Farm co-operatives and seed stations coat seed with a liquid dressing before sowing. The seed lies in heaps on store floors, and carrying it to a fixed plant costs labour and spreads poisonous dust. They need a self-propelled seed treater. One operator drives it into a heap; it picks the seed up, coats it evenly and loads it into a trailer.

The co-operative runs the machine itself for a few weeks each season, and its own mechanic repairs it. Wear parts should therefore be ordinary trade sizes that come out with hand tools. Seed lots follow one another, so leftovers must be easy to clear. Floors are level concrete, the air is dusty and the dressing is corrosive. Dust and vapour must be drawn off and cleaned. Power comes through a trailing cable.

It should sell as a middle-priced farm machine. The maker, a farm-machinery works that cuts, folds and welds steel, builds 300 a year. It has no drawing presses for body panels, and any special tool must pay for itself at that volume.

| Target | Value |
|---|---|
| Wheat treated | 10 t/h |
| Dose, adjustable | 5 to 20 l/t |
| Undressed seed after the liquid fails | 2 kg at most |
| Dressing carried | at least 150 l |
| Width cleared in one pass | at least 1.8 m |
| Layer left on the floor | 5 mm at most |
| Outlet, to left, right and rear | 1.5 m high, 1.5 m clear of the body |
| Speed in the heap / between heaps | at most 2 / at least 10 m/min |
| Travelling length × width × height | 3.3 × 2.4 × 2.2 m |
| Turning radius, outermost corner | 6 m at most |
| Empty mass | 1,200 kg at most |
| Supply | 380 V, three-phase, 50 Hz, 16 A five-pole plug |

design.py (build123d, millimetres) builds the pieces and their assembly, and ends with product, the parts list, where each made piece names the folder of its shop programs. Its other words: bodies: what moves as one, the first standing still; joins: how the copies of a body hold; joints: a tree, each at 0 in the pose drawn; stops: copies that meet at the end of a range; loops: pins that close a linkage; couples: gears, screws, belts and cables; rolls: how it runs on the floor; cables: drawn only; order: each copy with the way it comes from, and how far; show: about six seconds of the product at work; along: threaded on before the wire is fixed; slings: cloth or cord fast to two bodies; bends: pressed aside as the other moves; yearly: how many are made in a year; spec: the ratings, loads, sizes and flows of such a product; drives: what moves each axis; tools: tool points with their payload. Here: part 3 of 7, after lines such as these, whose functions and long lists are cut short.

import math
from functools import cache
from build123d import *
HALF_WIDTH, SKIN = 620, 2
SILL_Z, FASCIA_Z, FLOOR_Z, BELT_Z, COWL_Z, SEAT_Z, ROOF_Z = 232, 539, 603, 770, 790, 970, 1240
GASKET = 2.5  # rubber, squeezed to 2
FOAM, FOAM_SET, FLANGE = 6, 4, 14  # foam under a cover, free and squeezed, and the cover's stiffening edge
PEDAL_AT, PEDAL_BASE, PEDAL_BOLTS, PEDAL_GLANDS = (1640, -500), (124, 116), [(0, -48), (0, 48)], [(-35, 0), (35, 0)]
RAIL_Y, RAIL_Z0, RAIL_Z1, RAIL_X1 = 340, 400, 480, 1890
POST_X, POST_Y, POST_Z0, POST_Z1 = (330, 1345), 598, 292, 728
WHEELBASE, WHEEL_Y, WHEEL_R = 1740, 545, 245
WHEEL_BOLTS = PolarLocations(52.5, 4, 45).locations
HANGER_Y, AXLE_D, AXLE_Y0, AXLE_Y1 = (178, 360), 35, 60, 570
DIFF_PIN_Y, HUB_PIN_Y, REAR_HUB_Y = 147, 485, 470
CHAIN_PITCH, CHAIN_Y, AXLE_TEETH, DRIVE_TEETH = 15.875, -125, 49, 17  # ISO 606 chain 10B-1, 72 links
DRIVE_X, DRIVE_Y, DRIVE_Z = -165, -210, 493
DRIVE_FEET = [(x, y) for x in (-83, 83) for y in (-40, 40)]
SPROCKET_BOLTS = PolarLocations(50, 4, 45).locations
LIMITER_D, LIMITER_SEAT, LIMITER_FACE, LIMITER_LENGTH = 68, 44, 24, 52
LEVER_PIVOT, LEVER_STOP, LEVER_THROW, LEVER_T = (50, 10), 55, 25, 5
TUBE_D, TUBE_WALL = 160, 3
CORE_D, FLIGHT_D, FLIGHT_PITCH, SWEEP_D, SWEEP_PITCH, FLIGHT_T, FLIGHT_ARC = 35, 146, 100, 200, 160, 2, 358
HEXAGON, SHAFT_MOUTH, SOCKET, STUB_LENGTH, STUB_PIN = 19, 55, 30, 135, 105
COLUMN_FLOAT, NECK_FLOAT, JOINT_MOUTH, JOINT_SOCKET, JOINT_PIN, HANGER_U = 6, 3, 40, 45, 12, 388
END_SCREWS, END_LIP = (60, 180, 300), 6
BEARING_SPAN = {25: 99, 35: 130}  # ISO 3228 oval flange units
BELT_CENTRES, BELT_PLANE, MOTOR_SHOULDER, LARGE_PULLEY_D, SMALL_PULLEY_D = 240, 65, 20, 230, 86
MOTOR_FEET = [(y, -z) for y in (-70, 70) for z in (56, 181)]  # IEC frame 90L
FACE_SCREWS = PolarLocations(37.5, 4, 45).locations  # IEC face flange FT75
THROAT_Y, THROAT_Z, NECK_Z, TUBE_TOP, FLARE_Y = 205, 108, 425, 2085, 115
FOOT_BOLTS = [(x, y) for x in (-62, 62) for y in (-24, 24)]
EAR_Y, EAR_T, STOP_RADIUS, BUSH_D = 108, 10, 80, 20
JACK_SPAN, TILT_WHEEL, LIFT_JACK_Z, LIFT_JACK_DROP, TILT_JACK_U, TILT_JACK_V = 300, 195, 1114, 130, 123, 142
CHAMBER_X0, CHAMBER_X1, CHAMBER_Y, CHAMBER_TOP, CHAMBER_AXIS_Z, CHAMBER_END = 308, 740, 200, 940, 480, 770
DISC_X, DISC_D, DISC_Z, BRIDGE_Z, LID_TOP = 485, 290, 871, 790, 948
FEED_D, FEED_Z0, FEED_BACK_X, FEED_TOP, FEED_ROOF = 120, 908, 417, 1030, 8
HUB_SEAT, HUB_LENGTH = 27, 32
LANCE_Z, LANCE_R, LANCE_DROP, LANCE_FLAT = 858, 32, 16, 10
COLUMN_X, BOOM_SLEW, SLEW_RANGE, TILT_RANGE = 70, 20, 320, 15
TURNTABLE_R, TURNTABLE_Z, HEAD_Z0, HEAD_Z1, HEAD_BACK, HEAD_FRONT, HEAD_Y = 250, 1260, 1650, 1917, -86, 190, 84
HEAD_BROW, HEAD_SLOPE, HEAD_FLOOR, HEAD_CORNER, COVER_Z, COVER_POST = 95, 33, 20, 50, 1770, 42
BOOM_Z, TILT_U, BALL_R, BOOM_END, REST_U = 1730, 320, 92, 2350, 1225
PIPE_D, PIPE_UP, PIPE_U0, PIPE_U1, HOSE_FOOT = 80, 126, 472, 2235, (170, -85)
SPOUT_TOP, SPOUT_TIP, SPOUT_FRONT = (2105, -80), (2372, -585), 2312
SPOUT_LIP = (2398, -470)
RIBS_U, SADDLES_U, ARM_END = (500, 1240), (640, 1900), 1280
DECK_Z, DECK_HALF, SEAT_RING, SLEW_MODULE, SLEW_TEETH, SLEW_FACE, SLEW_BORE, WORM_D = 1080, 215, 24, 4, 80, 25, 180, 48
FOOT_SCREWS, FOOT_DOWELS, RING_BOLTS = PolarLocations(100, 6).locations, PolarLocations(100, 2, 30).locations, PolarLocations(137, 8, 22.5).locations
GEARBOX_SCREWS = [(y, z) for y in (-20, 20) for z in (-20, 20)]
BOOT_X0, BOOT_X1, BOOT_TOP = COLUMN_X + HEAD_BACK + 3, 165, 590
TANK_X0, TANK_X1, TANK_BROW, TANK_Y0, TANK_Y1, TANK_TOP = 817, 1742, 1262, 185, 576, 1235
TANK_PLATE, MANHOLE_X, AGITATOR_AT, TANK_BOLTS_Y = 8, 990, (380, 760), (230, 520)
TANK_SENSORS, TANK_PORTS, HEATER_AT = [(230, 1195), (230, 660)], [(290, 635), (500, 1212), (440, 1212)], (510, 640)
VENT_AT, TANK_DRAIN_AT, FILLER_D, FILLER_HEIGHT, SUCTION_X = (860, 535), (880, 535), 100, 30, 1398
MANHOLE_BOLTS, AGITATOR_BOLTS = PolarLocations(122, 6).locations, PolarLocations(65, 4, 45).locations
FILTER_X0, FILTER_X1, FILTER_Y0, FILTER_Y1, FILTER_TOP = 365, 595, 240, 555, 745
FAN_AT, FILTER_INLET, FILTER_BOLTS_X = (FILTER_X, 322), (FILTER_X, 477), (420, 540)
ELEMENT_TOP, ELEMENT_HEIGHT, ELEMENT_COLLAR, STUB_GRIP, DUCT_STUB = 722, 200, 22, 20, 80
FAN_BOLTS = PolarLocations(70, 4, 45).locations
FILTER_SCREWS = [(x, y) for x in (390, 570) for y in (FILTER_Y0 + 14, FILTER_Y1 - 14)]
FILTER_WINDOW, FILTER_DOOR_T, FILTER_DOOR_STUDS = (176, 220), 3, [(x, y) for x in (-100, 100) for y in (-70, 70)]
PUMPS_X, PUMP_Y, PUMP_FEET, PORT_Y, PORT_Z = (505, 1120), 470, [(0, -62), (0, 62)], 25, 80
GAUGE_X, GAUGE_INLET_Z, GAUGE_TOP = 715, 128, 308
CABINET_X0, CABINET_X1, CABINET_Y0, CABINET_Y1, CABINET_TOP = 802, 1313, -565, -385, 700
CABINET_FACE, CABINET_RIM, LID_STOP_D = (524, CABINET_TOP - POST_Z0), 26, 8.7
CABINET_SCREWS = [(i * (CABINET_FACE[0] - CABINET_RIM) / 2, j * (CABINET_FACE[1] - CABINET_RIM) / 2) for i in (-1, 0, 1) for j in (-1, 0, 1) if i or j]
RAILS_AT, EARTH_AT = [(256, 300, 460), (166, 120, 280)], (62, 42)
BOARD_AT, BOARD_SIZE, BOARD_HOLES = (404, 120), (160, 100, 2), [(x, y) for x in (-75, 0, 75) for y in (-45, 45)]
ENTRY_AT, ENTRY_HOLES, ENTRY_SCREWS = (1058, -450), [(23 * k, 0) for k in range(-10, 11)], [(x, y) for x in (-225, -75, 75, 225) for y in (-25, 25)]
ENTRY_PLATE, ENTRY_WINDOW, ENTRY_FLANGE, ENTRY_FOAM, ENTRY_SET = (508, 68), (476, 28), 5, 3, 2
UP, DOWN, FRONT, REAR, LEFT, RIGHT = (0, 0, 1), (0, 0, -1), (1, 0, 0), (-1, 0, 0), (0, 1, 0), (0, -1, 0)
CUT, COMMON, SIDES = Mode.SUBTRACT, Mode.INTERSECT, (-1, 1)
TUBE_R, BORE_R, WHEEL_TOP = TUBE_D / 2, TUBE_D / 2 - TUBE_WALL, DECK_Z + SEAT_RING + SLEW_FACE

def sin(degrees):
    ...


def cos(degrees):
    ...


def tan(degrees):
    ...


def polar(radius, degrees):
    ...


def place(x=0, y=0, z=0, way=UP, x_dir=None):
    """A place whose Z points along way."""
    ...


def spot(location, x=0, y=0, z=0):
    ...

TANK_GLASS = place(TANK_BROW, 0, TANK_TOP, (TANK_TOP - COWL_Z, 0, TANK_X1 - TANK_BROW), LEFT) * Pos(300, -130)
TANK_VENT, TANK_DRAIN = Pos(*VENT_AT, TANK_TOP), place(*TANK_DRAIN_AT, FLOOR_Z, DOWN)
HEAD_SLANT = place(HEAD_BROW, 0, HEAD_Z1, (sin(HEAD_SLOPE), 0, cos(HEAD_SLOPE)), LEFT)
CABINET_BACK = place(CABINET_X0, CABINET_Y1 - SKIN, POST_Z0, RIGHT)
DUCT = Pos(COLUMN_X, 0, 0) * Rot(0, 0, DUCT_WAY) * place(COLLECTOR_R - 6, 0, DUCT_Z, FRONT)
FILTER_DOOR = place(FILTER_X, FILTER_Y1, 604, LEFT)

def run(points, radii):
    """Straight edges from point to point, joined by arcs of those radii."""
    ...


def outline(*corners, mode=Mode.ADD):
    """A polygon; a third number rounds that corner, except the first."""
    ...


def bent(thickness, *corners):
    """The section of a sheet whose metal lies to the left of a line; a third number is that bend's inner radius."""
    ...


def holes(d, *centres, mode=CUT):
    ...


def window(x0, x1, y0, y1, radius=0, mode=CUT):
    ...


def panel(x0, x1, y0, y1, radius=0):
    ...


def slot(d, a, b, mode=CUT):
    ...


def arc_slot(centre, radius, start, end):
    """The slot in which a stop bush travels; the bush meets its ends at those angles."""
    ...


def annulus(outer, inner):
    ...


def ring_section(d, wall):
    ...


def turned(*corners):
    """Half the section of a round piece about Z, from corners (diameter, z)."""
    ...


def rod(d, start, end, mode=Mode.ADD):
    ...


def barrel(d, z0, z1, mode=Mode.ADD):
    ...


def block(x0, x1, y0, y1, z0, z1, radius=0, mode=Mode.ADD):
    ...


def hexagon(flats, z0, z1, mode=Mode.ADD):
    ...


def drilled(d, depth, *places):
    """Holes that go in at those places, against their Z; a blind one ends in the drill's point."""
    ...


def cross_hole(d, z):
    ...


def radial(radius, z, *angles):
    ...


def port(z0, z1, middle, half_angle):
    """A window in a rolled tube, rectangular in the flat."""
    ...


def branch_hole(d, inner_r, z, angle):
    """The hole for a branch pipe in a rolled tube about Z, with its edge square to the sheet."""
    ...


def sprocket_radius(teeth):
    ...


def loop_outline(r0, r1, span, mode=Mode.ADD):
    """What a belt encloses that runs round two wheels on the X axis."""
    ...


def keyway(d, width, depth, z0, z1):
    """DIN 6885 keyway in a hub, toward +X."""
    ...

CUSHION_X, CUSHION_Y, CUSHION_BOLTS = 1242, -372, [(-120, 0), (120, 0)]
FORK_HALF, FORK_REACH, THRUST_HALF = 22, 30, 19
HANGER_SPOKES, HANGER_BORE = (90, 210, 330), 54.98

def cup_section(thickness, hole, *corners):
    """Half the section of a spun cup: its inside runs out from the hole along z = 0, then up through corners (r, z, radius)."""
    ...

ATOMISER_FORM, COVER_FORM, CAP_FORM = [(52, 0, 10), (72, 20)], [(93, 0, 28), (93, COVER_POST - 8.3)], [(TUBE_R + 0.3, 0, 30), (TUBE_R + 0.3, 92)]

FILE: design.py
def make_head_floor():
    """Thick enough to pass the boom's moment from the head's walls into the column."""
    rim, back = HEAD_Y + 6, HEAD_BACK - 6
    with BuildPart() as floor:
        with BuildSketch():
            outline((HEAD_FRONT, -rim), (HEAD_FRONT, rim), (back, rim, HEAD_CORNER + 9), (back, -rim, HEAD_CORNER + 9))
            holes(2 * BORE_R, (0, 0))
        extrude(amount=-HEAD_FLOOR)
    return floor.part


def make_head_shell():
    with BuildPart() as shell:
        with BuildSketch(Plane.XY.offset(HEAD_Z0)):
            bent(3, (HEAD_FRONT, HEAD_Y), (HEAD_BACK, HEAD_Y, HEAD_CORNER), (HEAD_BACK, -HEAD_Y, HEAD_CORNER), (HEAD_FRONT, -HEAD_Y))
        extrude(amount=HEAD_Z1 - HEAD_Z0)
        with BuildSketch(Plane.XZ):
            outline((HEAD_BROW - 20, HEAD_Z1), (HEAD_BROW, HEAD_Z1, 4), (HEAD_FRONT + 10, HEAD_Z1 - (HEAD_FRONT + 10 - HEAD_BROW) * tan(HEAD_SLOPE)), (HEAD_FRONT + 10, HEAD_Z1 + 10), (HEAD_BROW - 20, HEAD_Z1 + 10))
        extrude(amount=HEAD_Y, both=True, mode=CUT)
        drilled(9, 5, *[place(HEAD_BACK, y, z + BOOM_Z, REAR) for y, z in GEARBOX_SCREWS])
    return shell.part


HEAD_EAVE = HEAD_Z1 - (HEAD_FRONT + 6 - HEAD_BROW) * tan(HEAD_SLOPE)
HEAD_LID_SCREWS = [(y, -55) for y in (-40, 40)]


def make_head_front():
    with BuildPart() as front:
        with BuildSketch(Plane.YZ):
            half = [(HEAD_Y + 6, HEAD_Z0 - HEAD_FLOOR), (EAR_Y - EAR_T, BOOM_Z - 40), (EAR_Y - EAR_T, BOOM_Z + 40), (HEAD_Y + 3, HEAD_EAVE)]
            outline(*half, *[(-y, z) for y, z in half[::-1]])
            holes(2 * BORE_R, (0, BOOM_Z))
        extrude(amount=6)
    return front.part


def make_lid_bar():
    with BuildPart() as bar:
        with BuildSketch():
            panel(3 - HEAD_Y, HEAD_Y - 3, -70, -40)
            holes(6, *HEAD_LID_SCREWS)
        extrude(amount=-6)
    return bar.part


def make_head_lid():
    with BuildPart() as lid:
        with BuildSketch(Plane.XZ):
            bent(3, (HEAD_BACK - 2, HEAD_Z1), (HEAD_BROW, HEAD_Z1, 4), (HEAD_FRONT + 6, HEAD_EAVE))
        extrude(amount=HEAD_Y + 2, both=True)
        with BuildSketch(Plane.XY.offset(HEAD_EAVE - 5)):
            outline((250, -HEAD_Y - 2), (250, HEAD_Y + 2), (HEAD_BACK - 2, HEAD_Y + 2, HEAD_CORNER + 5), (HEAD_BACK - 2, -HEAD_Y - 2, HEAD_CORNER + 5))
        extrude(amount=100, mode=COMMON)
        drilled(7, 5, *[HEAD_SLANT * Pos(x, y, 3) for x, y in HEAD_LID_SCREWS])
    return lid.part


def make_head_back():
    with BuildPart() as back:
        with BuildSketch():
            annulus(190, 16.3)
            holes(9, *[(y, z + BOOM_Z - COVER_Z) for y, z in GEARBOX_SCREWS])
        extrude(amount=8)
    return back.part


def make_cover_post():
    with BuildPart() as post:
        barrel(16, 0, COVER_POST)
        drilled(8, 19, Pos(0, 0, COVER_POST))
    return post.part


def make_head_cover():
    with BuildPart() as cover:
        revolve(cup_section(SKIN, 9, *COVER_FORM), Axis.Z)
    return cover.part


EAR_ROOT, EAR_BLOCK = 110, (30, EAR_Y - EAR_T - HEAD_Y, 72)


def make_ear_block():
    """Ties the rear end of an ear to the head's wall."""
    with BuildPart() as spacer:
        with BuildSketch():
            Rectangle(*EAR_BLOCK[:2])
        extrude(amount=EAR_BLOCK[2] / 2, both=True)
    return spacer.part


def make_head_ear():
    with BuildPart() as ear:
        with BuildSketch():
            outline((EAR_ROOT - TILT_U, -36), (HEAD_FRONT + 6 - TILT_U, -36), (28, -28, 26), (28, 28, 26), (HEAD_FRONT + 6 - TILT_U, 36), (EAR_ROOT - TILT_U, 36))
            holes(10, (0, 0), (-STOP_RADIUS, 0))
        extrude(amount=-EAR_T)
    return ear.part


def sphere_form(radius, centre, start, end):
    """The corners of a cup that follows a sphere between two angles from its floor."""
    at = lambda r, angle: (r * sin(angle), centre - r * cos(angle))
    (r, z), half = at(radius, start), (end - start) / 2
    return [(r - z / tan(start), 0, SKIN), (*at(radius / cos(half), start + half), radius), at(radius, end)]


BALL_FLOOR, SOCKET_FLOOR = 43, 53
BALL_FORM, SOCKET_FORM = sphere_form(BALL_R - SKIN, BALL_FLOOR, 66, 119), sphere_form(BALL_R + 1, SOCKET_FLOOR, 72, 90)
NECK_LENGTH, BOOM_U0 = TILT_U - BALL_FLOOR - SKIN - HEAD_FRONT - 6, TILT_U + SOCKET_FLOOR + SKIN


def make_head_neck():
    with BuildPart() as neck:
        extrude(ring_section(TUBE_D, TUBE_WALL), NECK_LENGTH)
    return neck.part


def make_ball():
    with BuildPart() as ball:
        revolve(cup_section(SKIN, 2 * BORE_R, *BALL_FORM), Axis.Z)
    return ball.part


# ---- Boom

def make_ball_socket():
    with BuildPart() as socket:
        revolve(cup_section(SKIN, 2 * BORE_R, *SOCKET_FORM), Axis.Z)
    return socket.part


def make_boom_tube():
    """Its Z runs along the boom from the column's axis, and its Y points up."""
    with BuildPart() as tube:
        extrude(Pos(0, 0, BOOM_U0) * ring_section(TUBE_D, TUBE_WALL), BOOM_END + END_LIP - BOOM_U0)
        port(SPOUT_TOP[0] + 12, SPOUT_FRONT - 12, 270, 55)
        branch_hole(PIPE_D, BORE_R, PIPE_U1, 90)
        drilled(6.6, 6, *radial(TUBE_R, BOOM_END - 5, *[a + 30 for a in END_SCREWS]), *radial(TUBE_R, HANGER_U + 5, *HANGER_SPOKES))
    return tube.part


def make_boom_cap():
    with BuildPart() as cap:
        revolve(cup_section(SKIN, 0, *CAP_FORM), Axis.Z)
        drilled(6.6, 5, *radial(TUBE_R + 2.3, 60, *END_SCREWS))
    return cap.part


ARM_ROOT, LEVER_BOX = RIBS_U[0] - 30 - TILT_U, (TILT_JACK_U + FORK_REACH - TILT_U, 240)


def boom_arm(tail, stop=False):
    """The right arm about the tilt axis, with the corners of its rear end."""
    root, end = ARM_ROOT, ARM_END - TILT_U
    with BuildPart() as arm:
        with BuildSketch(Plane.YZ.offset(root)):
            bent(6, (52, 72), (0, 72), (0, -34))
        extrude(amount=end - root - 25)
        with BuildSketch(Plane.XZ):
            outline((280, -34), (end, -34, 5), (end, 30), (end - 25, 50), (root, 50), *tail)
            holes(BUSH_D + 0.3, (0, 0))
            if stop:
                arc_slot((0, 0), STOP_RADIUS, 180 - TILT_RANGE, 180 + TILT_RANGE)
        extrude(amount=-6)
        drilled(18, 8, *[place(x, 0, 30, RIGHT) for x in (205, 250)])
    return arm.part


def make_boom_arm_right():
    return boom_arm([(60, 32), (-30, 30, 28), (-30, -30, 28), (ARM_ROOT, -34)])


def make_boom_arm_left():
    """Runs on behind the pivot, as the lever of the tilt jack."""
    tail = TILT_JACK_U - TILT_U - 38
    with BuildPart() as arm:
        add(mirror(boom_arm([(LEVER_BOX[0] - 5, 50), (tail, 36, 8), (tail, -36, 8), (LEVER_BOX[0] - 5, -48), (LEVER_BOX[1] + 5, -48)], stop=True), Plane.XZ, mode=Mode.PRIVATE))
    return arm.part


def make_lever_box():
    """Closes the left arm to a box, since the jack pulls beside it; the holes pass the pivot bushes."""
    depth = 2 * FORK_HALF + 10
    with BuildPart() as box:
        with BuildSketch(Plane.YZ.offset(LEVER_BOX[0])):
            bent(5, (0, -43), (depth, -43), (depth, 43), (0, 43))
        extrude(amount=LEVER_BOX[1] - LEVER_BOX[0])
        drilled(32, 6, *[place(x, depth, 0, LEFT) for x in (0, -STOP_RADIUS)])
    return box.part


def make_arm_rib():
    with BuildPart() as rib:
        with BuildSketch():
            outline((60, -30), (EAR_Y + 1, -30), (EAR_Y + 1, 56), (EAR_Y - 9, 66), (40, 66))
            holes(TUBE_D + 0.2, (0, 0))
        extrude(amount=6)
    return rib.part


def make_pipe_saddle():
    with BuildPart() as saddle:
        with BuildSketch():
            panel(-34, 34, 60, PIPE_UP - 10)
            holes(TUBE_D + 0.2, (0, 0))
            holes(PIPE_D + 0.2, (0, PIPE_UP))
        extrude(amount=5)
    return saddle.part


# The bend is welded from two sawn wedges
ELBOW_R, MITRE_ANGLE = 48, 15
WEDGE_LENGTH = 2 * ELBOW_R * tan(MITRE_ANGLE)
ELBOW = ELBOW_R - WEDGE_LENGTH / 2
PIPE_LENGTH, DOWNPIPE_LENGTH = PIPE_U1 - ELBOW - PIPE_U0, PIPE_UP - ELBOW - 62


def mitred_pipe(length, start, end):
    """Air pipe whose ends lean by those angles, so that its +X side is the longer."""
    with BuildPart() as pipe:
        extrude(Pos(0, 0, -30) * ring_section(PIPE_D, 2), length + 60)
        split(bisect_by=Plane((0, 0, 0), z_dir=(sin(start), 0, cos(start))), keep=Keep.TOP)
        split(bisect_by=Plane((0, 0, length), z_dir=(-sin(end), 0, cos(end))), keep=Keep.BOTTOM)
    return pipe.part


def make_air_pipe():
    return mitred_pipe(PIPE_LENGTH, 0, MITRE_ANGLE)


def make_elbow_wedge():
    return mitred_pipe(WEDGE_LENGTH, MITRE_ANGLE, MITRE_ANGLE)


def make_downpipe():
    return mitred_pipe(DOWNPIPE_LENGTH, MITRE_ANGLE, 0)


SPOUT_WAY = Vector(SPOUT_TIP[0] - SPOUT_TOP[0], 0, SPOUT_TIP[1] - SPOUT_TOP[1])
SPOUT_BACK = Plane((SPOUT_TOP[0], 0, SPOUT_TOP[1] - 1), LEFT, SPOUT_WAY)


def spout_outline(root):
    """A cheek, from that distance in front of the spout's back."""
    corner = lambda across, down: tuple(SPOUT_BACK.from_local_coords((0, across, down)))[::2]
    outline(corner(root, 0), (SPOUT_TOP[0] + 10, 0), (SPOUT_FRONT - 10, 0), (SPOUT_FRONT, -60), (SPOUT_TIP[0] + 48, SPOUT_TIP[1] + 30, 18), corner(40, SPOUT_WAY.length), corner(root, SPOUT_WAY.length))


def make_spout():
    """Back and right cheek of a chute that is open to the front; the cheeks lie against the boom tube."""
    with BuildPart() as spout:
        with BuildSketch(SPOUT_BACK):
            bent(SKIN, (-TUBE_R - SKIN, 40), (-TUBE_R - SKIN, 0), (TUBE_R, 0))
        extrude(amount=SPOUT_WAY.length)
        with BuildSketch(Plane.XZ.offset(TUBE_R)):
            spout_outline(10)
        extrude(amount=SKIN)
    return spout.part


def make_spout_cheek():
    with BuildPart() as cheek:
        with BuildSketch(Plane.XZ):
            spout_outline(0)
        extrude(amount=-SKIN)
    return cheek.part


SPOUT_SADDLES, SADDLE_DROP = (SPOUT_TOP[0] + 8.5, SPOUT_FRONT - 9), 92
SPOUT_COVER = Vector(SPOUT_SADDLES[1] + 3, 0, 6 - SADDLE_DROP), Vector(SPOUT_LIP[0] - 3, 0, SPOUT_LIP[1])


def make_spout_guard():
    """Covers the chute's front down to 480 from the screw, and leaves a plain mouth of 80 x 160, which passes 19 t/h when it stands full."""
    with BuildPart() as guard:
        with BuildSketch(Plane.XZ):
            bent(SKIN, *[(p.X, p.Z) for p in SPOUT_COVER])
        extrude(amount=TUBE_R, both=True)
    return guard.part


def make_spout_saddle():
    """Stands across the spout, under the boom tube."""
    with BuildPart() as saddle:
        with BuildSketch():
            panel(-TUBE_R, TUBE_R, -SADDLE_DROP, -30)
            holes(TUBE_D + 0.2, (0, 0))
        extrude(amount=3)
    return saddle.part

REST_LENGTH, REST_BOLTS = BOOM_Z - TUBE_R - 4 - TANK_TOP - 13, [(0, -45), (0, 45)]


def make_rest_post():
    with BuildPart() as post:
        extrude(ring_section(45, 3), REST_LENGTH)
    return post.part


def make_rest_cradle():
    with BuildPart() as cradle:
        with BuildSketch(Plane.YZ):
            bent(4, (-58, 17), (-27, 0), (27, 0), (58, 17))
        extrude(amount=45, both=True)
    return cradle.part


def make_rest_cheek():
    """One on each side of the post, under the cradle."""
    with BuildPart() as cheek:
        with BuildSketch():
            holes(48, (0, -18), mode=Mode.ADD)
            window(-24, 24, 0, 10)
            holes(18, (0, -18))
        extrude(amount=8)
    return cheek.part


def rest_plate(hole, thickness):
    with BuildPart() as plate:
        with BuildSketch():
            panel(-30, 30, -60, 60, 6)
            holes(hole, *REST_BOLTS)
        extrude(amount=thickness)
    return plate.part


def make_rest_foot():
    return rest_plate(7, 5)


def make_rest_pad():
    return rest_plate(6, 8)


# ---- Tank, 180 litres

TANK_MIDDLE = (TANK_Y0 + TANK_Y1) / 2


def make_tank_side():
    with BuildPart() as side:
        with BuildSketch(Plane.XZ):
            outline((TANK_X0 + TANK_PLATE, FLOOR_Z), (TANK_X1, FLOOR_Z, 4), (TANK_X1, COWL_Z), (TANK_BROW, TANK_TOP, 4), (TANK_X0 + TANK_PLATE, TANK_TOP))
        extrude(amount=SKIN / 2, both=True)
    return side.part


def make_tank_bottom():
    with BuildPart() as bottom:
        with BuildSketch(Plane.XZ.offset(-TANK_Y0 - SKIN)):
            bent(SKIN, (TANK_X0 + TANK_PLATE, FLOOR_Z), (TANK_X1, FLOOR_Z), (TANK_X1, COWL_Z - 40))
        extrude(amount=TANK_Y0 - TANK_Y1 + 2 * SKIN)
        drilled(20, 3, TANK_DRAIN)
    return bottom.part


def make_tank_roof():
    with BuildPart() as roof:
        with BuildSketch(Plane.XZ.offset(-TANK_Y0 - SKIN)):
            bent(SKIN, (TANK_X1, COWL_Z - 40), (TANK_X1, COWL_Z), (TANK_BROW, TANK_TOP), (TANK_X0 + TANK_PLATE, TANK_TOP))
        extrude(amount=TANK_Y0 - TANK_Y1 + 2 * SKIN)
        drilled(210, 3, Pos(MANHOLE_X, TANK_MIDDLE, TANK_TOP))
        drilled(20, 3, TANK_VENT, TANK_GLASS)
    return roof.part


def make_tank_back():
    with BuildPart() as back:
        with BuildSketch(Plane.YZ):
            panel(TANK_Y0, TANK_Y1, FLOOR_Z - 45, TANK_TOP, 4)
            holes(18, *TANK_SENSORS, *TANK_PORTS)
            holes(22, HEATER_AT)
            holes(35, AGITATOR_AT)
            holes(8, *[(y, FLOOR_Z - 28) for y in TANK_BOLTS_Y])
        extrude(amount=TANK_PLATE)
    return back.part


def make_manhole_ring():
    with BuildPart() as ring:
        with BuildSketch():
            annulus(272, 210)
            holes(6, *MANHOLE_BOLTS)
        extrude(amount=8)
    return ring.part


def make_manhole_lid():
    with BuildPart() as lid:
        with BuildSketch():
            annulus(272, FILLER_D + 0.3)
            holes(7, *MANHOLE_BOLTS)
        extrude(amount=3)
    return lid.part


def make_filler_neck():
    """The powder for a batch goes in here, without tools."""
    with BuildPart() as neck:
        extrude(ring_section(FILLER_D, 2), FILLER_HEIGHT)
    return neck.part


def make_manhole_gasket():
    with BuildPart() as gasket:
        with BuildSketch():
            annulus(272, 210)
            holes(7, *MANHOLE_BOLTS)
        extrude(amount=GASKET)
    return gasket.part


def make_agitator_gasket():
    with BuildPart() as gasket:
        with BuildSketch():
            annulus(160, 36)
            holes(10, *AGITATOR_BOLTS)
        extrude(amount=GASKET)
    return gasket.part


def make_agitator_blade():
    """Each end has a flap that is bent up 45 degrees about a line along the bar, and pumps the liquid along the tank."""
    with BuildPart(mode=Mode.PRIVATE) as flap:
        with BuildSketch(Plane.YZ.offset(45)):
            bent(3, (-22, 0), (26, 0), (58, 32))
        extrude(amount=60)
    with BuildPart() as blade:
        block(-45, 45, -22, 22, 0, 3)
        with Locations(Rot(0, 0, 0), Rot(0, 0, 180)):
            add(flap.part)
        drilled(24.3, 5, Pos(0, 0, 3))
    return blade.part


# ---- Filter case and cabinet

def make_filter_case():
    with BuildPart() as case:
        with BuildSketch(Plane.YZ.offset(FILTER_X0 + SKIN)):
            bent(SKIN, (FILTER_Y0 + 24, FILTER_TOP), (FILTER_Y0, FILTER_TOP), (FILTER_Y0, RAIL_Z1), (FILTER_Y1, RAIL_Z1))
        extrude(amount=FILTER_X1 - FILTER_X0 - 2 * SKIN)
        drilled(9, 4, *[Pos(x, RAIL_Y, RAIL_Z1 + SKIN) for x in FILTER_BOLTS_X])
        drilled(3.7, 4, *[Pos(x, y, FILTER_TOP) for x, y in FILTER_SCREWS])
    return case.part


def make_filter_side():
    with BuildPart() as side:
        with BuildSketch(Plane.YZ.offset(FILTER_X0 + SKIN)):
            bent(SKIN, (FILTER_Y1, RAIL_Z1 + SKIN), (FILTER_Y1, FILTER_TOP), (FILTER_Y1 - 24, FILTER_TOP))
        extrude(amount=FILTER_X1 - FILTER_X0 - 2 * SKIN)
        drilled(3.7, 4, *[Pos(x, y, FILTER_TOP) for x, y in FILTER_SCREWS])
        with BuildSketch(Plane(FILTER_DOOR)):
            RectangleRounded(*FILTER_WINDOW, 10)
        extrude(amount=-SKIN, mode=CUT)
    return side.part


def filter_cover(opening):
    with BuildPart() as cover:
        with BuildSketch():
            RectangleRounded(FILTER_WINDOW[0] + 50, FILTER_WINDOW[1] + 26, 8)
            if opening:
                RectangleRounded(*FILTER_WINDOW, 10, mode=CUT)
            holes(10 if opening else 7, *FILTER_DOOR_STUDS)
        extrude(amount=FOAM if opening else FILTER_DOOR_T)
    return cover.part


def make_filter_door():
    """Behind the left door, on wing nuts. With its clip slack, the cartridge drops off its stub and comes straight out, and the cassette after it."""
    return filter_cover(False)


def make_filter_gasket():
    return filter_cover(True)


def make_filter_end():
    with BuildPart() as end:
        with BuildSketch(Plane.YZ):
            panel(FILTER_Y0, FILTER_Y1, RAIL_Z1, FILTER_TOP, 4)
        extrude(amount=SKIN)
    return end.part


def make_filter_lid():
    with BuildPart() as lid:
        with BuildSketch():
            panel(FILTER_X0, FILTER_X1, FILTER_Y0, FILTER_Y1, 4)
            holes(60.3, FAN_AT, FILTER_INLET)
            holes(7, *[Pos(*FAN_AT) * p for p in FAN_BOLTS])
            holes(5.5, *FILTER_SCREWS)
        extrude(amount=3)
    return lid.part


def rail_screws():
    return [CABINET_BACK * Pos(x + s * (length / 2 - 8), y) for x, y, length in RAILS_AT for s in SIDES]


def cabinet_bolts():
    return [Pos(sum(POST_X) - x - dx, -PUMP_Y - dy, POST_Z0 + SKIN) for x in PUMPS_X[:1] for dx, dy in PUMP_FEET]


def entry_screws():
    return [Pos(*ENTRY_AT, CABINET_TOP) * Pos(*p) for p in ENTRY_SCREWS]


def make_cabinet():
    front = CABINET_Y0 + SKIN
    with BuildPart() as cabinet:
        with BuildSketch(Plane.YZ.offset(CABINET_X0)):
            bent(SKIN, (front, POST_Z0), (CABINET_Y1, POST_Z0), (CABINET_Y1, CABINET_TOP), (front, CABINET_TOP))
        extrude(amount=CABINET_X1 - CABINET_X0)
        drilled(3.7, 4, *rail_screws(), *entry_screws())
        drilled(7, 4, *cabinet_bolts())
        drilled(4.2, 4, *[CABINET_BACK * Pos(*BOARD_AT) * Pos(*p) for p in BOARD_HOLES])
        with BuildSketch(Plane((*ENTRY_AT, CABINET_TOP))):
            RectangleRounded(*ENTRY_WINDOW, 4)
        extrude(amount=-SKIN, mode=CUT)
    return cabinet.part


def make_cabinet_end():
    with BuildPart() as end:
        with BuildSketch(Plane.YZ):
            outline((CABINET_Y0 + SKIN, POST_Z0), (CABINET_Y1, POST_Z0, 4), (CABINET_Y1, CABINET_TOP, 4), (CABINET_Y0 + SKIN, CABINET_TOP))
        extrude(amount=SKIN)
    return end.part


def cabinet_rim(hole, thickness):
    with BuildPart() as rim:
        with BuildSketch():
            RectangleRounded(*CABINET_FACE, 4)
            RectangleRounded(*[size - 2 * CABINET_RIM for size in CABINET_FACE], 4, mode=CUT)
            holes(hole, *CABINET_SCREWS)
        extrude(amount=thickness)
    return rim.part


def make_cabinet_frame():
    """Gives the gasket a flat face all round; the lid is screwed down on eight standoffs, which set the squeeze."""
    return cabinet_rim(LID_STOP_D, SKIN)


def make_cabinet_gasket():
    return cabinet_rim(10, FOAM)


def make_cabinet_lid():
    """The foam pushes back with 2 kN in all, and the flanges keep the lid flat between its screws."""
    x, y = (size / 2 - 1 for size in CABINET_FACE)
    with BuildPart() as lid:
        for plane, half, other in ((Plane.YZ, y, x), (Plane.XZ, x, y)):
            with BuildSketch(plane):
                bent(SKIN, (-half, FLANGE), (-half, 0), (half, 0), (half, FLANGE))
            extrude(amount=other - 3 * SKIN, both=True)
        drilled(6.6, 4, *[Pos(*p, SKIN) for p in CABINET_SCREWS])
    return lid.part


def make_entry_gasket():
    with BuildPart() as gasket:
        with BuildSketch():
            RectangleRounded(*ENTRY_PLATE, 4)
            RectangleRounded(*ENTRY_WINDOW, 4, mode=CUT)
            holes(10, *ENTRY_SCREWS)
        extrude(amount=ENTRY_FOAM)
    return gasket.part


def make_relay_board():
    with BuildPart() as board:
        with BuildSketch():
            Rectangle(*BOARD_SIZE[:2])
            holes(3.2, *BOARD_HOLES)
        extrude(amount=BOARD_SIZE[2])
    return board.part


# ---- Standard parts

HEX_HEADS = {5: (8, 3.5, 4.7), 6: (10, 4, 5.2), 8: (13, 5.3, 6.8), 10: (16, 6.4, 8.4), 12: (18, 7.5, 10.8), 20: (30, 12.5, 18)}


@cache
def hex_bolt(d, length):
    with BuildPart() as bolt:
        hexagon(HEX_HEADS[d][0], 0, HEX_HEADS[d][1])
        barrel(d, -length, 0)
    return bolt.part


@cache
def round_screw(d, length, head_d, head_height):
    with BuildPart() as screw:
        revolve(turned((0, -length), (d, -length), (d, 0), (head_d, 0), (head_d, head_height, 0.3 * head_height), (0, head_height)), Axis.Z)
    return screw.part


def cap_screw(d, length):
    return round_screw(d, length, {5: 8.5, 8: 13, 10: 16}[d], d)


def button_screw(d, length):
    return round_screw(d, length, 1.75 * d, 0.55 * d)


def tapping_screw(length):
    return round_screw(4.8, length, 9.1, 4)


def nut(d, locking=False):
    flats, _, height = HEX_HEADS[d]
    with BuildPart() as part:
        hexagon(flats, 0, height)
        if locking:
            barrel(0.9 * flats, height, height + 0.3 * d)
        barrel(d, 0, 2 * d, CUT)
    return part.part


def wing_nut():
    """DIN 315, M6."""
    with BuildPart() as part:
        revolve(turned((6, 0), (12, 0), (9.6, 7.8), (6, 7.8)), Axis.Z)
        with BuildSketch(Plane.XZ):
            for s in SIDES:
                outline(*[(s * x, z) for x, z in ((4, 1.7), (11.4, 7.2), (15, 13.8), (10.2, 15.6), (4.8, 7.8), (4, 7.8))])
        extrude(amount=1.2, both=True)
    return part.part


def sleeve(outer, inner, z0, z1):
    with BuildPart() as part:
        barrel(outer, z0, z1)
        if inner:
            barrel(inner, z0, z1, CUT)
    return part.part


def weld_stud():
    with BuildPart() as stud:
        barrel(9, 0, 1)
        barrel(6, 1, 20)
    return stud.part


def spring_pin(d, length):
    """ISO 8752, about its middle."""
    with BuildPart() as pin:
        rod(d, (0, 0, -length / 2), (0, 0, length / 2))
        rod(0.6 * d, (0, 0, -length / 2), (0, 0, length / 2), CUT)
    return pin.part


def insert_ring(bore, z0, z1, race, play=0):
    d = 1.3 * bore + 2 * play
    return turned((0 if play else bore, z0), (d, z0), (d, race - 3 - play), (d + 5, race - 3 - play), (d + 5, race + 3 + play), (d, race + 3 + play), (d, z1), (0 if play else bore, z1))


UNIT_SIZES = {25: (130, 68, 13, 27, 36, 11.5), 35: (161, 90, 15, 34, 44, 14)}


def flange_unit(bore):
    """ISO 3228 oval housing with its outer ring; the bolt holes lie on X."""
    length, width, foot, boss, height, hole = UNIT_SIZES[bore]
    span = BEARING_SPAN[bore] / 2
    with BuildPart() as unit:
        with BuildSketch():
            with Locations(Rot(0, 0, 0), Rot(0, 0, 180)):
                loop_outline(width / 2, length / 2 - span, span)
            holes(hole, (-span, 0), (span, 0))
        extrude(amount=foot)
        revolve(turned((0, foot), (width, foot), (width - 4, boss, 4), (0, boss)), Axis.Z)
        revolve(insert_ring(bore, 0, height, boss / 2, 0.05), Axis.Z, mode=CUT)
    return unit.part


def ring_screw(bore):
    """Where the set screw of an insert bearing meets its shaft."""
    return place(0, bore / 2, {20: 17, 25: 31.5, 35: 39.5}[bore], LEFT)


def flange_ring(bore):
    with BuildPart() as ring:
        revolve(insert_ring(bore, 2, UNIT_SIZES[bore][4], UNIT_SIZES[bore][3] / 2), Axis.Z)
        drilled(6, 8, ring_screw(bore) * Pos(0, 0, 6))
    return ring.part


def pillow_block():
    """UCP204 about its shaft, with its foot toward -Y."""
    with BuildPart() as unit:
        block(-63.5, 63.5, -33, -19, -19, 19)
        barrel(62, -13, 13)
        revolve(insert_ring(20, -19, 19, 0, 0.05), Axis.Z, mode=CUT)
        drilled(11, 15, *[place(s * 47.5, -19, 0, LEFT) for s in SIDES])
    return unit.part


def pillow_ring():
    with BuildPart() as ring:
        revolve(insert_ring(20, -13, 21, 0), Axis.Z)
        drilled(6, 8, ring_screw(20) * Pos(0, 0, 6))
    return ring.part


def roller_cone():
    """ISO 355, 30205: 25 x 52 x 16.25, from the cone's back face."""
    with BuildPart() as cone:
        revolve(insert_ring(25, 0, 15, 9.75), Axis.Z)
    return cone.part


def roller_cup():
    with BuildPart() as cup:
        barrel(52, 3.25, 16.25)
        revolve(insert_ring(25, 0, 17, 9.75, 0.05), Axis.Z, mode=CUT)
        for z in (3.25, 14.25):
            barrel(40, z, z + 2, CUT)
    return cup.part


def slewing_race(play=0):
    d = 248 + 2 * play
    return turned((170, 3 - 3 * (play > 0)), (d, 3 - 3 * (play > 0)), (d, 8 - play), (d + 8, 8 - play), (d + 8, 16 + play), (d, 16 + play), (d, SEAT_RING), (170, SEAT_RING))


def slewing_ring():
    """Outer ring of a four-point ball bearing 170 x 300 x 24, with its grease nipple."""
    with BuildPart() as ring:
        extrude(ring_section(300, 40), SEAT_RING - 3)
        revolve(slewing_race(0.05), Axis.Z, mode=CUT)
        drilled(10, SEAT_RING, *[p * Rot(180, 0, 0) for p in RING_BOLTS])
        rod(7, (-149, 0, 10), (-162, 0, 10))
    return ring.part


def slewing_inner_ring():
    """The dowels only centre the wheel on it, within 0.2, so their holes are clearance holes (ISO 273 fine); the screws carry the torque."""
    with BuildPart() as ring:
        revolve(slewing_race(), Axis.Z)
        for p in FOOT_SCREWS:
            rod(9, spot(p), spot(p, z=SEAT_RING), CUT)
            rod(15, spot(p), spot(p, z=12), CUT)
        drilled(8.4, 10, *[p * Pos(0, 0, SEAT_RING) for p in FOOT_DOWELS])
    return ring.part


def hanger_ring(inner):
    """A ring of the sealed ball bearing 61907, 35 x 55 x 10."""
    ridge = lambda play: turned((CORE_D, 0), (43 + 2 * play, 0), (43 + 2 * play, 3 - play), (47 + 2 * play, 3 - play), (47 + 2 * play, 7 + play), (43 + 2 * play, 7 + play), (43 + 2 * play, 10), (CORE_D, 10))
    with BuildPart() as ring:
        if not inner:
            extrude(ring_section(55, 8), 10)
        revolve(ridge(0 if inner else 0.05), Axis.Z, mode=Mode.ADD if inner else CUT)
    return ring.part


def grease_cap():
    with BuildPart() as cap:
        revolve(turned((50, 0), (52.15, 0), (52.15, 6), (55, 6), (55, 8), (52, 8), (52, 29, 9), (0, 29), (0, 28), (50, 28, 8)), Axis.Z)
    return cap.part


def wheel_rim():
    """Disc wheel 3.50-10, with its axis pointing outward."""
    with BuildPart() as rim:
        revolve(turned((68.5, 1), (150, 1), (200, -14), (246, -14), (246, -48), (280, -48), (280, -44), (254, -44), (254, 44), (280, 44), (280, 48), (246, 48), (246, -10), (201, -10), (151, 5), (68.5, 5)), Axis.Z)
        drilled(13, 6, *[p * Pos(0, 0, 5) for p in WHEEL_BOLTS])
        rod(8, (0, -124, 15), (0, -104, 45))  # the tube's valve
    return rim.part


def tyre():
    d = 2 * WHEEL_R
    outside = [(248.5, 44), (280, 44), (370, 70, 70), (d, 52, 24)]
    inside = [(d - 28, 42, 16), (370, 60, 60), (280, 35), (248.5, 35)]
    with BuildPart() as part:
        revolve(turned(*outside, *[(c[0], -c[1], *c[2:]) for c in outside[::-1]], *[(c[0], -c[1], *c[2:]) for c in inside[::-1]], *inside), Axis.Z)
        for z in (-22, 0, 22):
            revolve(turned((d - 12, z - 2), (d + 2, z - 3), (d + 2, z + 3), (d - 12, z + 2)), Axis.Z, mode=CUT)
    return part.part


def steering_wheel():
    with BuildPart() as wheel:
        revolve(turned((374, 32), (400, 32, 12), (400, 58, 12), (348, 58, 12), (348, 32, 12)), Axis.Z)
        revolve(turned((0, 0), (50, 0), (50, 24), (84, 44), (80, 54), (0, 56)), Axis.Z)
        for angle in (60, 180, 300):
            rod(16, (*polar(15, angle), 40), (*polar(187, angle), 45))
        barrel(20, 0, 40, CUT)
        cross_hole(6, 12)
    return wheel.part


def handwheel():
    """DIN 950, 160 across."""
    with BuildPart() as wheel:
        revolve(turned((142, -9), (160, -9, 8), (160, 9, 8), (124, 9, 8), (124, -9, 8)), Axis.Z)
        barrel(38, -12, 12)
        for angle in (30, 150, 270):
            rod(10, (*polar(15, angle), 0), (*polar(71, angle), 0))
        barrel(20, -12, 12, CUT)
        rod(6, (-25, 0, 0), (25, 0, 0), CUT)
    return wheel.part


def crank():
    """DIN 469, with its arm along Y."""
    with BuildPart() as part:
        barrel(38, -12, 12)
        block(-11, 11, 0, 180, 2, 12)
        with Locations((0, 180)):
            add(revolve(turned((0, 2), (24, 2), (24, 14), (16, 20), (26, 70, 20), (18, 90, 6), (0, 90)), Axis.Z, mode=Mode.PRIVATE))
        barrel(20, -12, 12, CUT)
        cross_hole(6, 0)
    return part.part


def lever_grip():
    with BuildPart() as grip:
        revolve(turned((0, 0), (24, 0), (28, 60, 40), (26, 105, 10), (0, 105)), Axis.Z)
        block(-7.7, 7.7, 0.15 - LEVER_T / 2, LEVER_T / 2 - 0.15, 0, 85, mode=CUT)
    return grip.part


def disc_spring():
    """DIN 2093 C40: 2.3 high when free, it is pressed to 1.5 and gives 950 N."""
    with BuildPart() as spring:
        revolve(turned((20.4, 0.5), (40, 0), (40, 1), (20.4, 1.5)), Axis.Z)
    return spring.part


def thumb_screw():
    """DIN 464, M8."""
    with BuildPart() as screw:
        revolve(turned((0, -12), (8, -12), (8, 0), (16, 0), (16, 12), (30, 12), (30, 18), (0, 18)), Axis.Z)
    return screw.part


def cushion():
    with BuildPart() as seat:
        block(-200, 200, -215, 212, 0, 58, 22)
        drilled(8, 14, *[place(x, y, 0, DOWN) for x, y in CUSHION_BOLTS])
    return seat.part


def v_belt():
    large, small = LARGE_PULLEY_D / 2, SMALL_PULLEY_D / 2
    with BuildPart() as belt:
        for half, sunk in ((3.28, 10), (4.8, 5)):
            with BuildSketch():
                loop_outline(large, small, BELT_CENTRES)
                loop_outline(large - sunk, small - sunk, BELT_CENTRES, CUT)
            extrude(amount=half, both=True)
    return belt.part


CHAIN_RUN = Vector(DRIVE_X, 0, DRIVE_Z - WHEEL_R)


def roller_chain():
    large, small = sprocket_radius(AXLE_TEETH), sprocket_radius(DRIVE_TEETH)
    with BuildPart() as chain:
        with BuildSketch():
            loop_outline(large + 7, small + 7, CHAIN_RUN.length)
            loop_outline(large - 7, small - 7, CHAIN_RUN.length, CUT)
        extrude(amount=7, both=True)
        with BuildSketch():
            loop_outline(large + 4.1, small + 4.1, CHAIN_RUN.length)
        extrude(amount=4.5, both=True, mode=CUT)
    return chain.part


def hose(bore, radius, start, *corners, end, ribs=0):
    """ribs: their pitch; the cuffs are smooth."""
    start, end = Vector(start), Vector(end)
    path = Wire(run([start, *map(Vector, corners), end], [radius] * len(corners)))
    with BuildPart() as part:
        with BuildSketch(Plane(start, z_dir=Vector(corners[0]) - start)):
            annulus(bore + 6, bore - 2)
        sweep(path=path)
        if ribs:
            groove = revolve(turned((bore + 2, -2), (bore + 10, -5), (bore + 10, 5), (bore + 2, 2)), Axis.Z, mode=Mode.PRIVATE)
            shares = [s / path.length for s in range(40, int(path.length) - 40, ribs)]
            add([Plane(path @ t, z_dir=path % t).location * groove for t in shares], mode=CUT)
    return part.part


def hose_clip(d):
    with BuildPart() as clip:
        barrel(d + 1.4, -6, 6)
        block(d / 2, d / 2 + 8, -8, 8, -5, 5)
        barrel(d, -6, 6, CUT)
    return clip.part


def edge_seal(d):
    """Grips the edge of a 2 mm shell of that diameter; its foam lip is 7 high and is squeezed to 5."""
    with BuildPart() as seal:
        revolve(turned((d - 18, -8), (d - 2 * SKIN, -8), (d - 2 * SKIN, 0), (d, 0), (d, -8), (d + 14, -8), (d + 14, 7, 3), (d - 18, 7, 3)), Axis.Z)
    return seal.part


def air_hose():
    return hose(PIPE_D, 95, (*HOSE_FOOT, TURNTABLE_Z + 26), (*HOSE_FOOT, 1360), (243, -166, 1730), (305, -135, 1880), (428, 0, BOOM_Z + PIPE_UP), end=(PIPE_U0 + 32, 0, BOOM_Z + PIPE_UP), ribs=20)


def duct_hose():
    return hose(60, 90, spot(DUCT, z=DUCT_STUB - 28), spot(DUCT, z=170), (*FILTER_INLET, 1020), end=(*FILTER_INLET, FILTER_TOP + 9))


# ---- Bought units: each case is hollow for its moving parts

def shaft_room(profile):
    """Half the section of the room for a turning part whose corners (diameter, z) begin and end on the axis."""
    widest = [z for d, z in profile if d == max(d for d, _ in profile)]
    middle = sum(widest) / len(widest) if len(widest) > 1 else widest[0] - 0.01
    return turned(*[(d + 0.1 * (d > 0), z + 0.05 * (1 if z > middle else -1)) for d, z in profile])


def spindle(profile, key=None, flats=None):
    with BuildPart() as shaft:
        revolve(turned(*profile), Axis.Z)
        if key:
            width, top, z0, z1 = key
            block(0, top, -width / 2, width / 2, z0, z1)
        for z0, z1 in flats or []:
            hexagon(HEXAGON, z0, z1)
    return shaft.part


def hollow_for(profile, at=Pos()):
    add(at * revolve(shaft_room(profile), Axis.Z, mode=Mode.PRIVATE), mode=CUT)


ROTOR_90 = [(0, -285), (24, -285), (24, -190), (84, -190), (84, -70), (24, -70), (24, 50), (0, 50)]
ROTOR_63 = [(0, -170), (14, -170), (14, -110), (54, -110), (54, -40), (14, -40), (14, 30), (0, 30)]
DISC_MOTOR_Z = FEED_TOP + FEED_ROOF + 6
DISC_HUB = DISC_MOTOR_Z - DISC_Z - HUB_SEAT
DISC_ROTOR = [*ROTOR_63[:-2], (14, DISC_HUB + HUB_SEAT), (0, DISC_HUB + HUB_SEAT)]


def motor_90():
    """Foot-mounted frame 90L about its shaft shoulder, with its feet toward -X."""
    with BuildPart() as motor:
        revolve(turned((0, 0), (70, 0), (150, -12, 8), (150, -30), (156, -30), (156, -205), (178, -205), (178, -310, 26), (0, -310)), Axis.Z)
        for angle in (a for a in range(-135, 136, 15) if abs(a) > 20):
            with Locations(Rot(0, 0, angle)):
                block(76, 88, -2, 2, -205, -32)
        for s in SIDES:
            block(-90, -80, s * 66 - 20, s * 66 + 20, -196, -41)
            block(-82, -55, s * 50 - 5, s * 50 + 5, -196, -41)
        block(70, 128, -45, 45, -120, -30, 8)
        with BuildSketch(Plane.XY.offset(-310)):
            for d in (50, 80, 110):
                add(ring_section(d, 6))
        extrude(amount=4, mode=CUT)
        drilled(10, 10, *[place(-80, y, z, FRONT) for y, z in MOTOR_FEET])
        hollow_for(ROTOR_90)
    return motor.part


def motor_63(length=188):
    """Face-mounted frame 63 about its flange, with its terminal box toward -X; a brake under the cowl makes it longer."""
    with BuildPart() as motor:
        revolve(turned((0, 2.5), (60, 2.5), (60, 0), (90, 0), (90, -10), (114, -18), (114, -125), (122, -125), (122, -length, 16), (0, -length)), Axis.Z)
        block(-98, -50, -38, 38, -105, -28, 6)
        drilled(5, 12, *FACE_SCREWS)
        hollow_for(ROTOR_63)
    return motor.part


MITRE = [(0, 15), (28, 15), (52, 27), (30, 27), (30, SHAFT_MOUTH), (0, SHAFT_MOUTH)]
FOOT_INPUT = [(0, 15), (28, 15), (52, 27), (30, 27), (30, THROAT_Z + 10), (0, THROAT_Z + 10)]
FOOT_OUTPUT = [(0, -SHAFT_MOUTH), (28, -SHAFT_MOUTH), *MITRE[1:]]


def elbow_gearbox():
    """Shafts along +X and +Z, pedestal toward -X."""
    foot = BOOT_X0 - COLUMN_X
    with BuildPart() as case:
        block(-36, 40, -36, 36, -36, 40, 10)
        block(foot, -20, -30, 30, -30, 30)
        barrel(52, 0, SHAFT_MOUTH - 2)
        rod(52, (0, 0, 0), (SHAFT_MOUTH - 2, 0, 0))
        drilled(8, 18, *[place(foot, y, z, REAR) for y, z in GEARBOX_SCREWS])
        for at in (Pos(), Rot(0, 90, 0)):
            hollow_for(MITRE, at)
    return case.part


def foot_gearbox():
    with BuildPart() as case:
        block(-42, 42, -42, 42, -42, 42, 12)
        rod(56, (0, 2 - SHAFT_MOUTH, 0), (0, SHAFT_MOUTH - 2, 0))
        barrel(60, 0, THROAT_Z)
        block(-74, 74, -36, 36, THROAT_Z - 10, THROAT_Z)
        drilled(6.6, 10, *[place(x, y, THROAT_Z - 10, DOWN) for x, y in FOOT_BOLTS])
        hollow_for(FOOT_INPUT)
        hollow_for(FOOT_OUTPUT, Rot(-90, 0, 0))
    return case.part


def joint_yoke():
    """About the joint's centre, with its shank toward -Z and its pin along X."""
    with BuildPart() as yoke:
        barrel(48, -JOINT_MOUTH, -26)
        for s in SIDES:
            rod(20, (s * 15, 0, 0), (s * 22, 0, 0))
            block(s * 18.5 - 3.5, s * 18.5 + 3.5, -10, 10, -27, 0)
        cross_hole(12.1, 0)
        hexagon(HEXAGON, -JOINT_MOUTH - 40, -JOINT_MOUTH)
        rod(6, (0, -20, -JOINT_MOUTH - JOINT_PIN), (0, 20, -JOINT_MOUTH - JOINT_PIN), CUT)
    return yoke.part


def joint_cross():
    with BuildPart() as cross:
        for way in (Vector(FRONT), Vector(LEFT)):
            rod(12, way * -22, way * 22)
            rod(16, way * -14.9, way * 14.9)
    return cross.part


SIDE_GEAR = [(0, 0.5), (50, 0.5), (50, 20), (90, 20), (90, 40), (50, 40), (50, 160), (0, 160)]
DRIVE_OUTPUT = [(0, -45), (24, -45), (24, -12), (78, -12), (78, 12), (24, 12), (24, 109), (0, 109)]
DRIVE_ROTOR = [(0, -100), (20, -100), (20, 120), (54, 120), (54, 190), (14, 190), (14, 266), (0, 266)]
SELECTOR = [(0, -20), (20, -20), (20, -12), (12, -12), (12, 14), (0, 14)]
WORM_SEAT, SELECTOR_SEAT = place(0, 0, 50, FRONT), Pos(-20, -25, 95)


def differential():
    """Its sprocket flange lies toward +Z."""
    with BuildPart() as carrier:
        face = -CHAIN_Y - 4
        revolve(turned((0, -112), (70, -112), (70, -62), (124, -45), (124, 45), (70, 62), (70, face - 14), (130, face - 14), (130, face), (70, face), (70, face + 10), (0, face + 10)), Axis.Z)
        for at in (Pos(), Rot(180, 0, 0)):
            hollow_for(SIDE_GEAR, at)
        drilled(10, 14, *[p * Pos(0, 0, face) for p in SPROCKET_BOLTS])
    return carrier.part


def side_gear():
    with BuildPart() as gear:
        revolve(turned(*SIDE_GEAR), Axis.Z)
        barrel(AXLE_D, AXLE_Y0, 160, CUT)
        cross_hole(10, DIFF_PIN_Y)
    return gear.part


def travel_gearmotor():
    """The slots in its feet tension the chain. The brake sits on the worm's tail, so it holds in both ranges and between them."""
    with BuildPart() as case:
        block(-66, 66, -55, 55, -78, 95, 14)
        block(-102, 102, -55, 55, RAIL_Z0 + 10 - DRIVE_Z, RAIL_Z0 + 20 - DRIVE_Z)
        add(WORM_SEAT * revolve(turned((0, 60), (90, 60), (90, 100), (114, 106), (114, 200), (122, 200), (122, 262, 16), (0, 262)), Axis.Z, mode=Mode.PRIVATE))
        add(WORM_SEAT * revolve(turned((0, -112), (84, -112, 6), (84, -60), (0, -60)), Axis.Z, mode=Mode.PRIVATE))
        block(112, 188, -38, 38, 100, 148, 6)
        with BuildSketch(Plane.XY.offset(RAIL_Z0 + 20 - DRIVE_Z)):
            for x, y in DRIVE_FEET:
                slot(11, (x - 7, y), (x + 7, y), Mode.ADD)
        extrude(amount=-10, mode=CUT)
        hollow_for(DRIVE_OUTPUT, Rot(-90, 0, 0))
        hollow_for(DRIVE_ROTOR, WORM_SEAT)
        hollow_for(SELECTOR, SELECTOR_SEAT)
    return case.part


def limiter_hub():
    """With its flange and one lining. At 200 N m the sprocket slips, which holds the thrust to 2.4 kN and the chain's pull to 4.6 kN in both ranges."""
    d, seat, face, end = LIMITER_D, LIMITER_SEAT, LIMITER_FACE, LIMITER_LENGTH
    with BuildPart() as hub:
        revolve(turned((24.02, 0), (seat, 0), (seat, 14), (d, 14), (d, face), (seat, face), (seat, face + 7.5), (seat - 2, face + 7.5), (seat - 2, end), (24.02, end)), Axis.Z)
        keyway(24, 8.05, 3.3, 0, end)
        drilled(6, 12, place(-seat / 2, 0, 8, REAR))
    return hub.part


def limiter_nut():
    d, bore = LIMITER_D, LIMITER_SEAT - 2
    with BuildPart() as stack:
        revolve(turned((bore, 0), (d, 0), (d, 7), (d - 6, 10), (d - 6, 18), (bore, 18)), Axis.Z)
    return stack.part


def range_selector():
    with BuildPart() as selector:
        revolve(turned(*SELECTOR), Axis.Z)
        block(-8, 8, -60, 0, 8, 14)
    return selector.part


AGITATOR_SHAFT = [(0, -70), (14, -70), (14, -50), (60, -50), (60, -30), (14, -30), (14, 150), (0, 150)]
IMPELLER = [(0, 36), (150, 36), (150, 72), (14, 72), (14, 190), (0, 190)]


def agitator_gearmotor():
    with BuildPart() as case:
        revolve(turned((0, 8), (34.8, 8), (34.8, 0), (160, 0), (160, -8), (90, -8), (90, -80), (108, -86), (108, -200, 14), (0, -200)), Axis.Z)
        block(45, 88, -34, 34, -165, -95, 6)
        drilled(7, 8, *[p * Pos(0, 0, -8) * Rot(180, 0, 0) for p in AGITATOR_BOLTS])
        hollow_for(AGITATOR_SHAFT)
    return case.part


def fan():
    """It sucks through its foot and blows toward +X."""
    with BuildPart() as case:
        revolve(turned((0, 0), (164, 0), (164, 6), (90, 6), (90, 30), (176, 30), (176, 80), (110, 80), (110, 215, 14), (0, 215)), Axis.Z)
        block(0, 115, -88, -30, 30, 80)
        block(45, 88, -34, 34, 110, 180, 6)
        block(0, 115, -84, -34, 34, 76, mode=CUT)
        barrel(80, 0, 40, CUT)
        drilled(6, 6, *[p * Pos(0, 0, 6) for p in FAN_BOLTS])
        hollow_for(IMPELLER)
    return case.part


def filter_element(d, hollow):
    """Hangs under Z = 0 by a rubber collar for a 60 pipe."""
    neck, end = -ELEMENT_COLLAR, -ELEMENT_HEIGHT
    with BuildPart() as element:
        revolve(turned((0, end), (d, end), (d, neck), (66, neck), (66, 0), (59.96, 0), (59.96, neck - 6), (hollow, neck - 6), (hollow, end + 8), (0, end + 8)), Axis.Z)
    return element.part


DOSING_PORT = place(115, -PORT_Y, PORT_Z, FRONT)


def pump(head_d, tapped=False):
    """Motor along X, with the pump's head and its two ports at +X; a tapped one takes the flow switch."""
    with BuildPart() as unit:
        block(-70, 70, -74, 74, 0, 6)
        block(-50, 50, -35, 35, 6, 40)
        rod(104, (-130, 0, PORT_Z), (50, 0, PORT_Z))
        rod(head_d, (50, 0, PORT_Z), (115, 0, PORT_Z))
        block(-90, -20, -32, 32, 120, 165, 6)
        for y in (PORT_Y,) if tapped else (-PORT_Y, PORT_Y):
            rod(16, (115, y, PORT_Z), (140, y, PORT_Z))
        if tapped:
            drilled(18, 16, DOSING_PORT)
        drilled(7, 6, *[Pos(x, y, 6) for x, y in PUMP_FEET])
    return unit.part


def calibration_column():
    """Its cock lets the tank fill it and then lets the pump draw from it alone: one litre lasts 15 s to 2 min. The lever faces the left door."""
    with BuildPart() as column:
        block(-25, 25, -74, 74, 0, 6)
        block(-22, 22, -22, 22, 6, 146)
        revolve(turned((0, 146), (100, 146), (100, GAUGE_TOP), (12, GAUGE_TOP), (12, GAUGE_TOP + 20), (0, GAUGE_TOP + 20)), Axis.Z)
        for k in range(11):  # a ring for each 0.1 litre
            add(Pos(0, 0, 154 + 14.4 * k) * sleeve(101, 99.2, -0.3, 0.3), mode=CUT)
        rod(12, (0, 0, PORT_Z), (-45, 0, PORT_Z))
        rod(12, (0, 0, GAUGE_INLET_Z), (0, -45, GAUGE_INLET_Z))
        rod(10, (0, 0, 104), (0, 34, 104))
        block(-6, 60, 32, 36, 98, 110)
        drilled(7, 6, *[Pos(x, y, 6) for x, y in PUMP_FEET])
    return column.part


def flow_switch():
    """Its cable leaves toward +Y."""
    with BuildPart() as switch:
        add(screw_in(18, 13, 28, 55))
        barrel(12, 55, 75)
        rod(12, (0, 0, 30), (0, 26, 30))
    return switch.part

def lance():
    """Its Z points into the chamber and its Y down; the tip squirts straight down onto the cup's floor."""
    reach = CHAMBER_Y + FOAM_SET - LANCE_R
    with BuildPart() as tube:
        with BuildSketch():
            annulus(8, 6)
        sweep(path=Wire(run([Vector(), Vector(0, 0, reach), Vector(0, LANCE_DROP, reach)], [12])))
        hexagon(30, 0, 6)
        revolve(turned((0, -62), (12, -62), (12, -42), (18, -42), (18, -16), (22, -16), (22, 0), (0, 0)), Axis.Z)
        block(-12, 12, -12, -LANCE_FLAT, -16, 0, mode=CUT)
    return tube.part


def pedal():
    """A rocker that springs back to off: the toe drives forward and the heel back. Its two glands pass the floor."""
    x, y = (size / 2 for size in PEDAL_BASE)
    with BuildPart() as rocker:
        block(-x, x, -y, y, 0, 4)
        block(-50, 50, -30, 30, 4, 16)
        rod(16, (0, -30, 17), (0, 30, 17))
        block(-95, 95, -36, 36, 24, 32, 3)
        for at in PEDAL_GLANDS:
            rod(16, (*at, 0), (*at, -16))
        drilled(7, 4, *[Pos(*p, 4) for p in PEDAL_BOLTS])
    return rocker.part


def screw_in(d, inside, head_d, outside, tip_d=None):
    """A sensor, heater or fitting: 12 of thread under its head, and a probe down to the depth inside."""
    with BuildPart() as part:
        barrel(d, -12, 0)
        barrel(tip_d or d - 2, -inside, -12)
        hexagon(d + 6, 0, 8)
        barrel(head_d, 8, outside)
    return part.part


def drain_cock():
    """Its nipple is pulled tight on a washer; the union nut then locks the body with the lever toward the left door."""
    with BuildPart() as cock:
        add(screw_in(18, 13, 26, 44))
        hexagon(30, 9, 17)
        barrel(16, 44, 62)
        rod(10, (0, -12, 26), (0, -22, 26))
        block(-6, 6, -25, -22, 20, 85)
    return cock.part
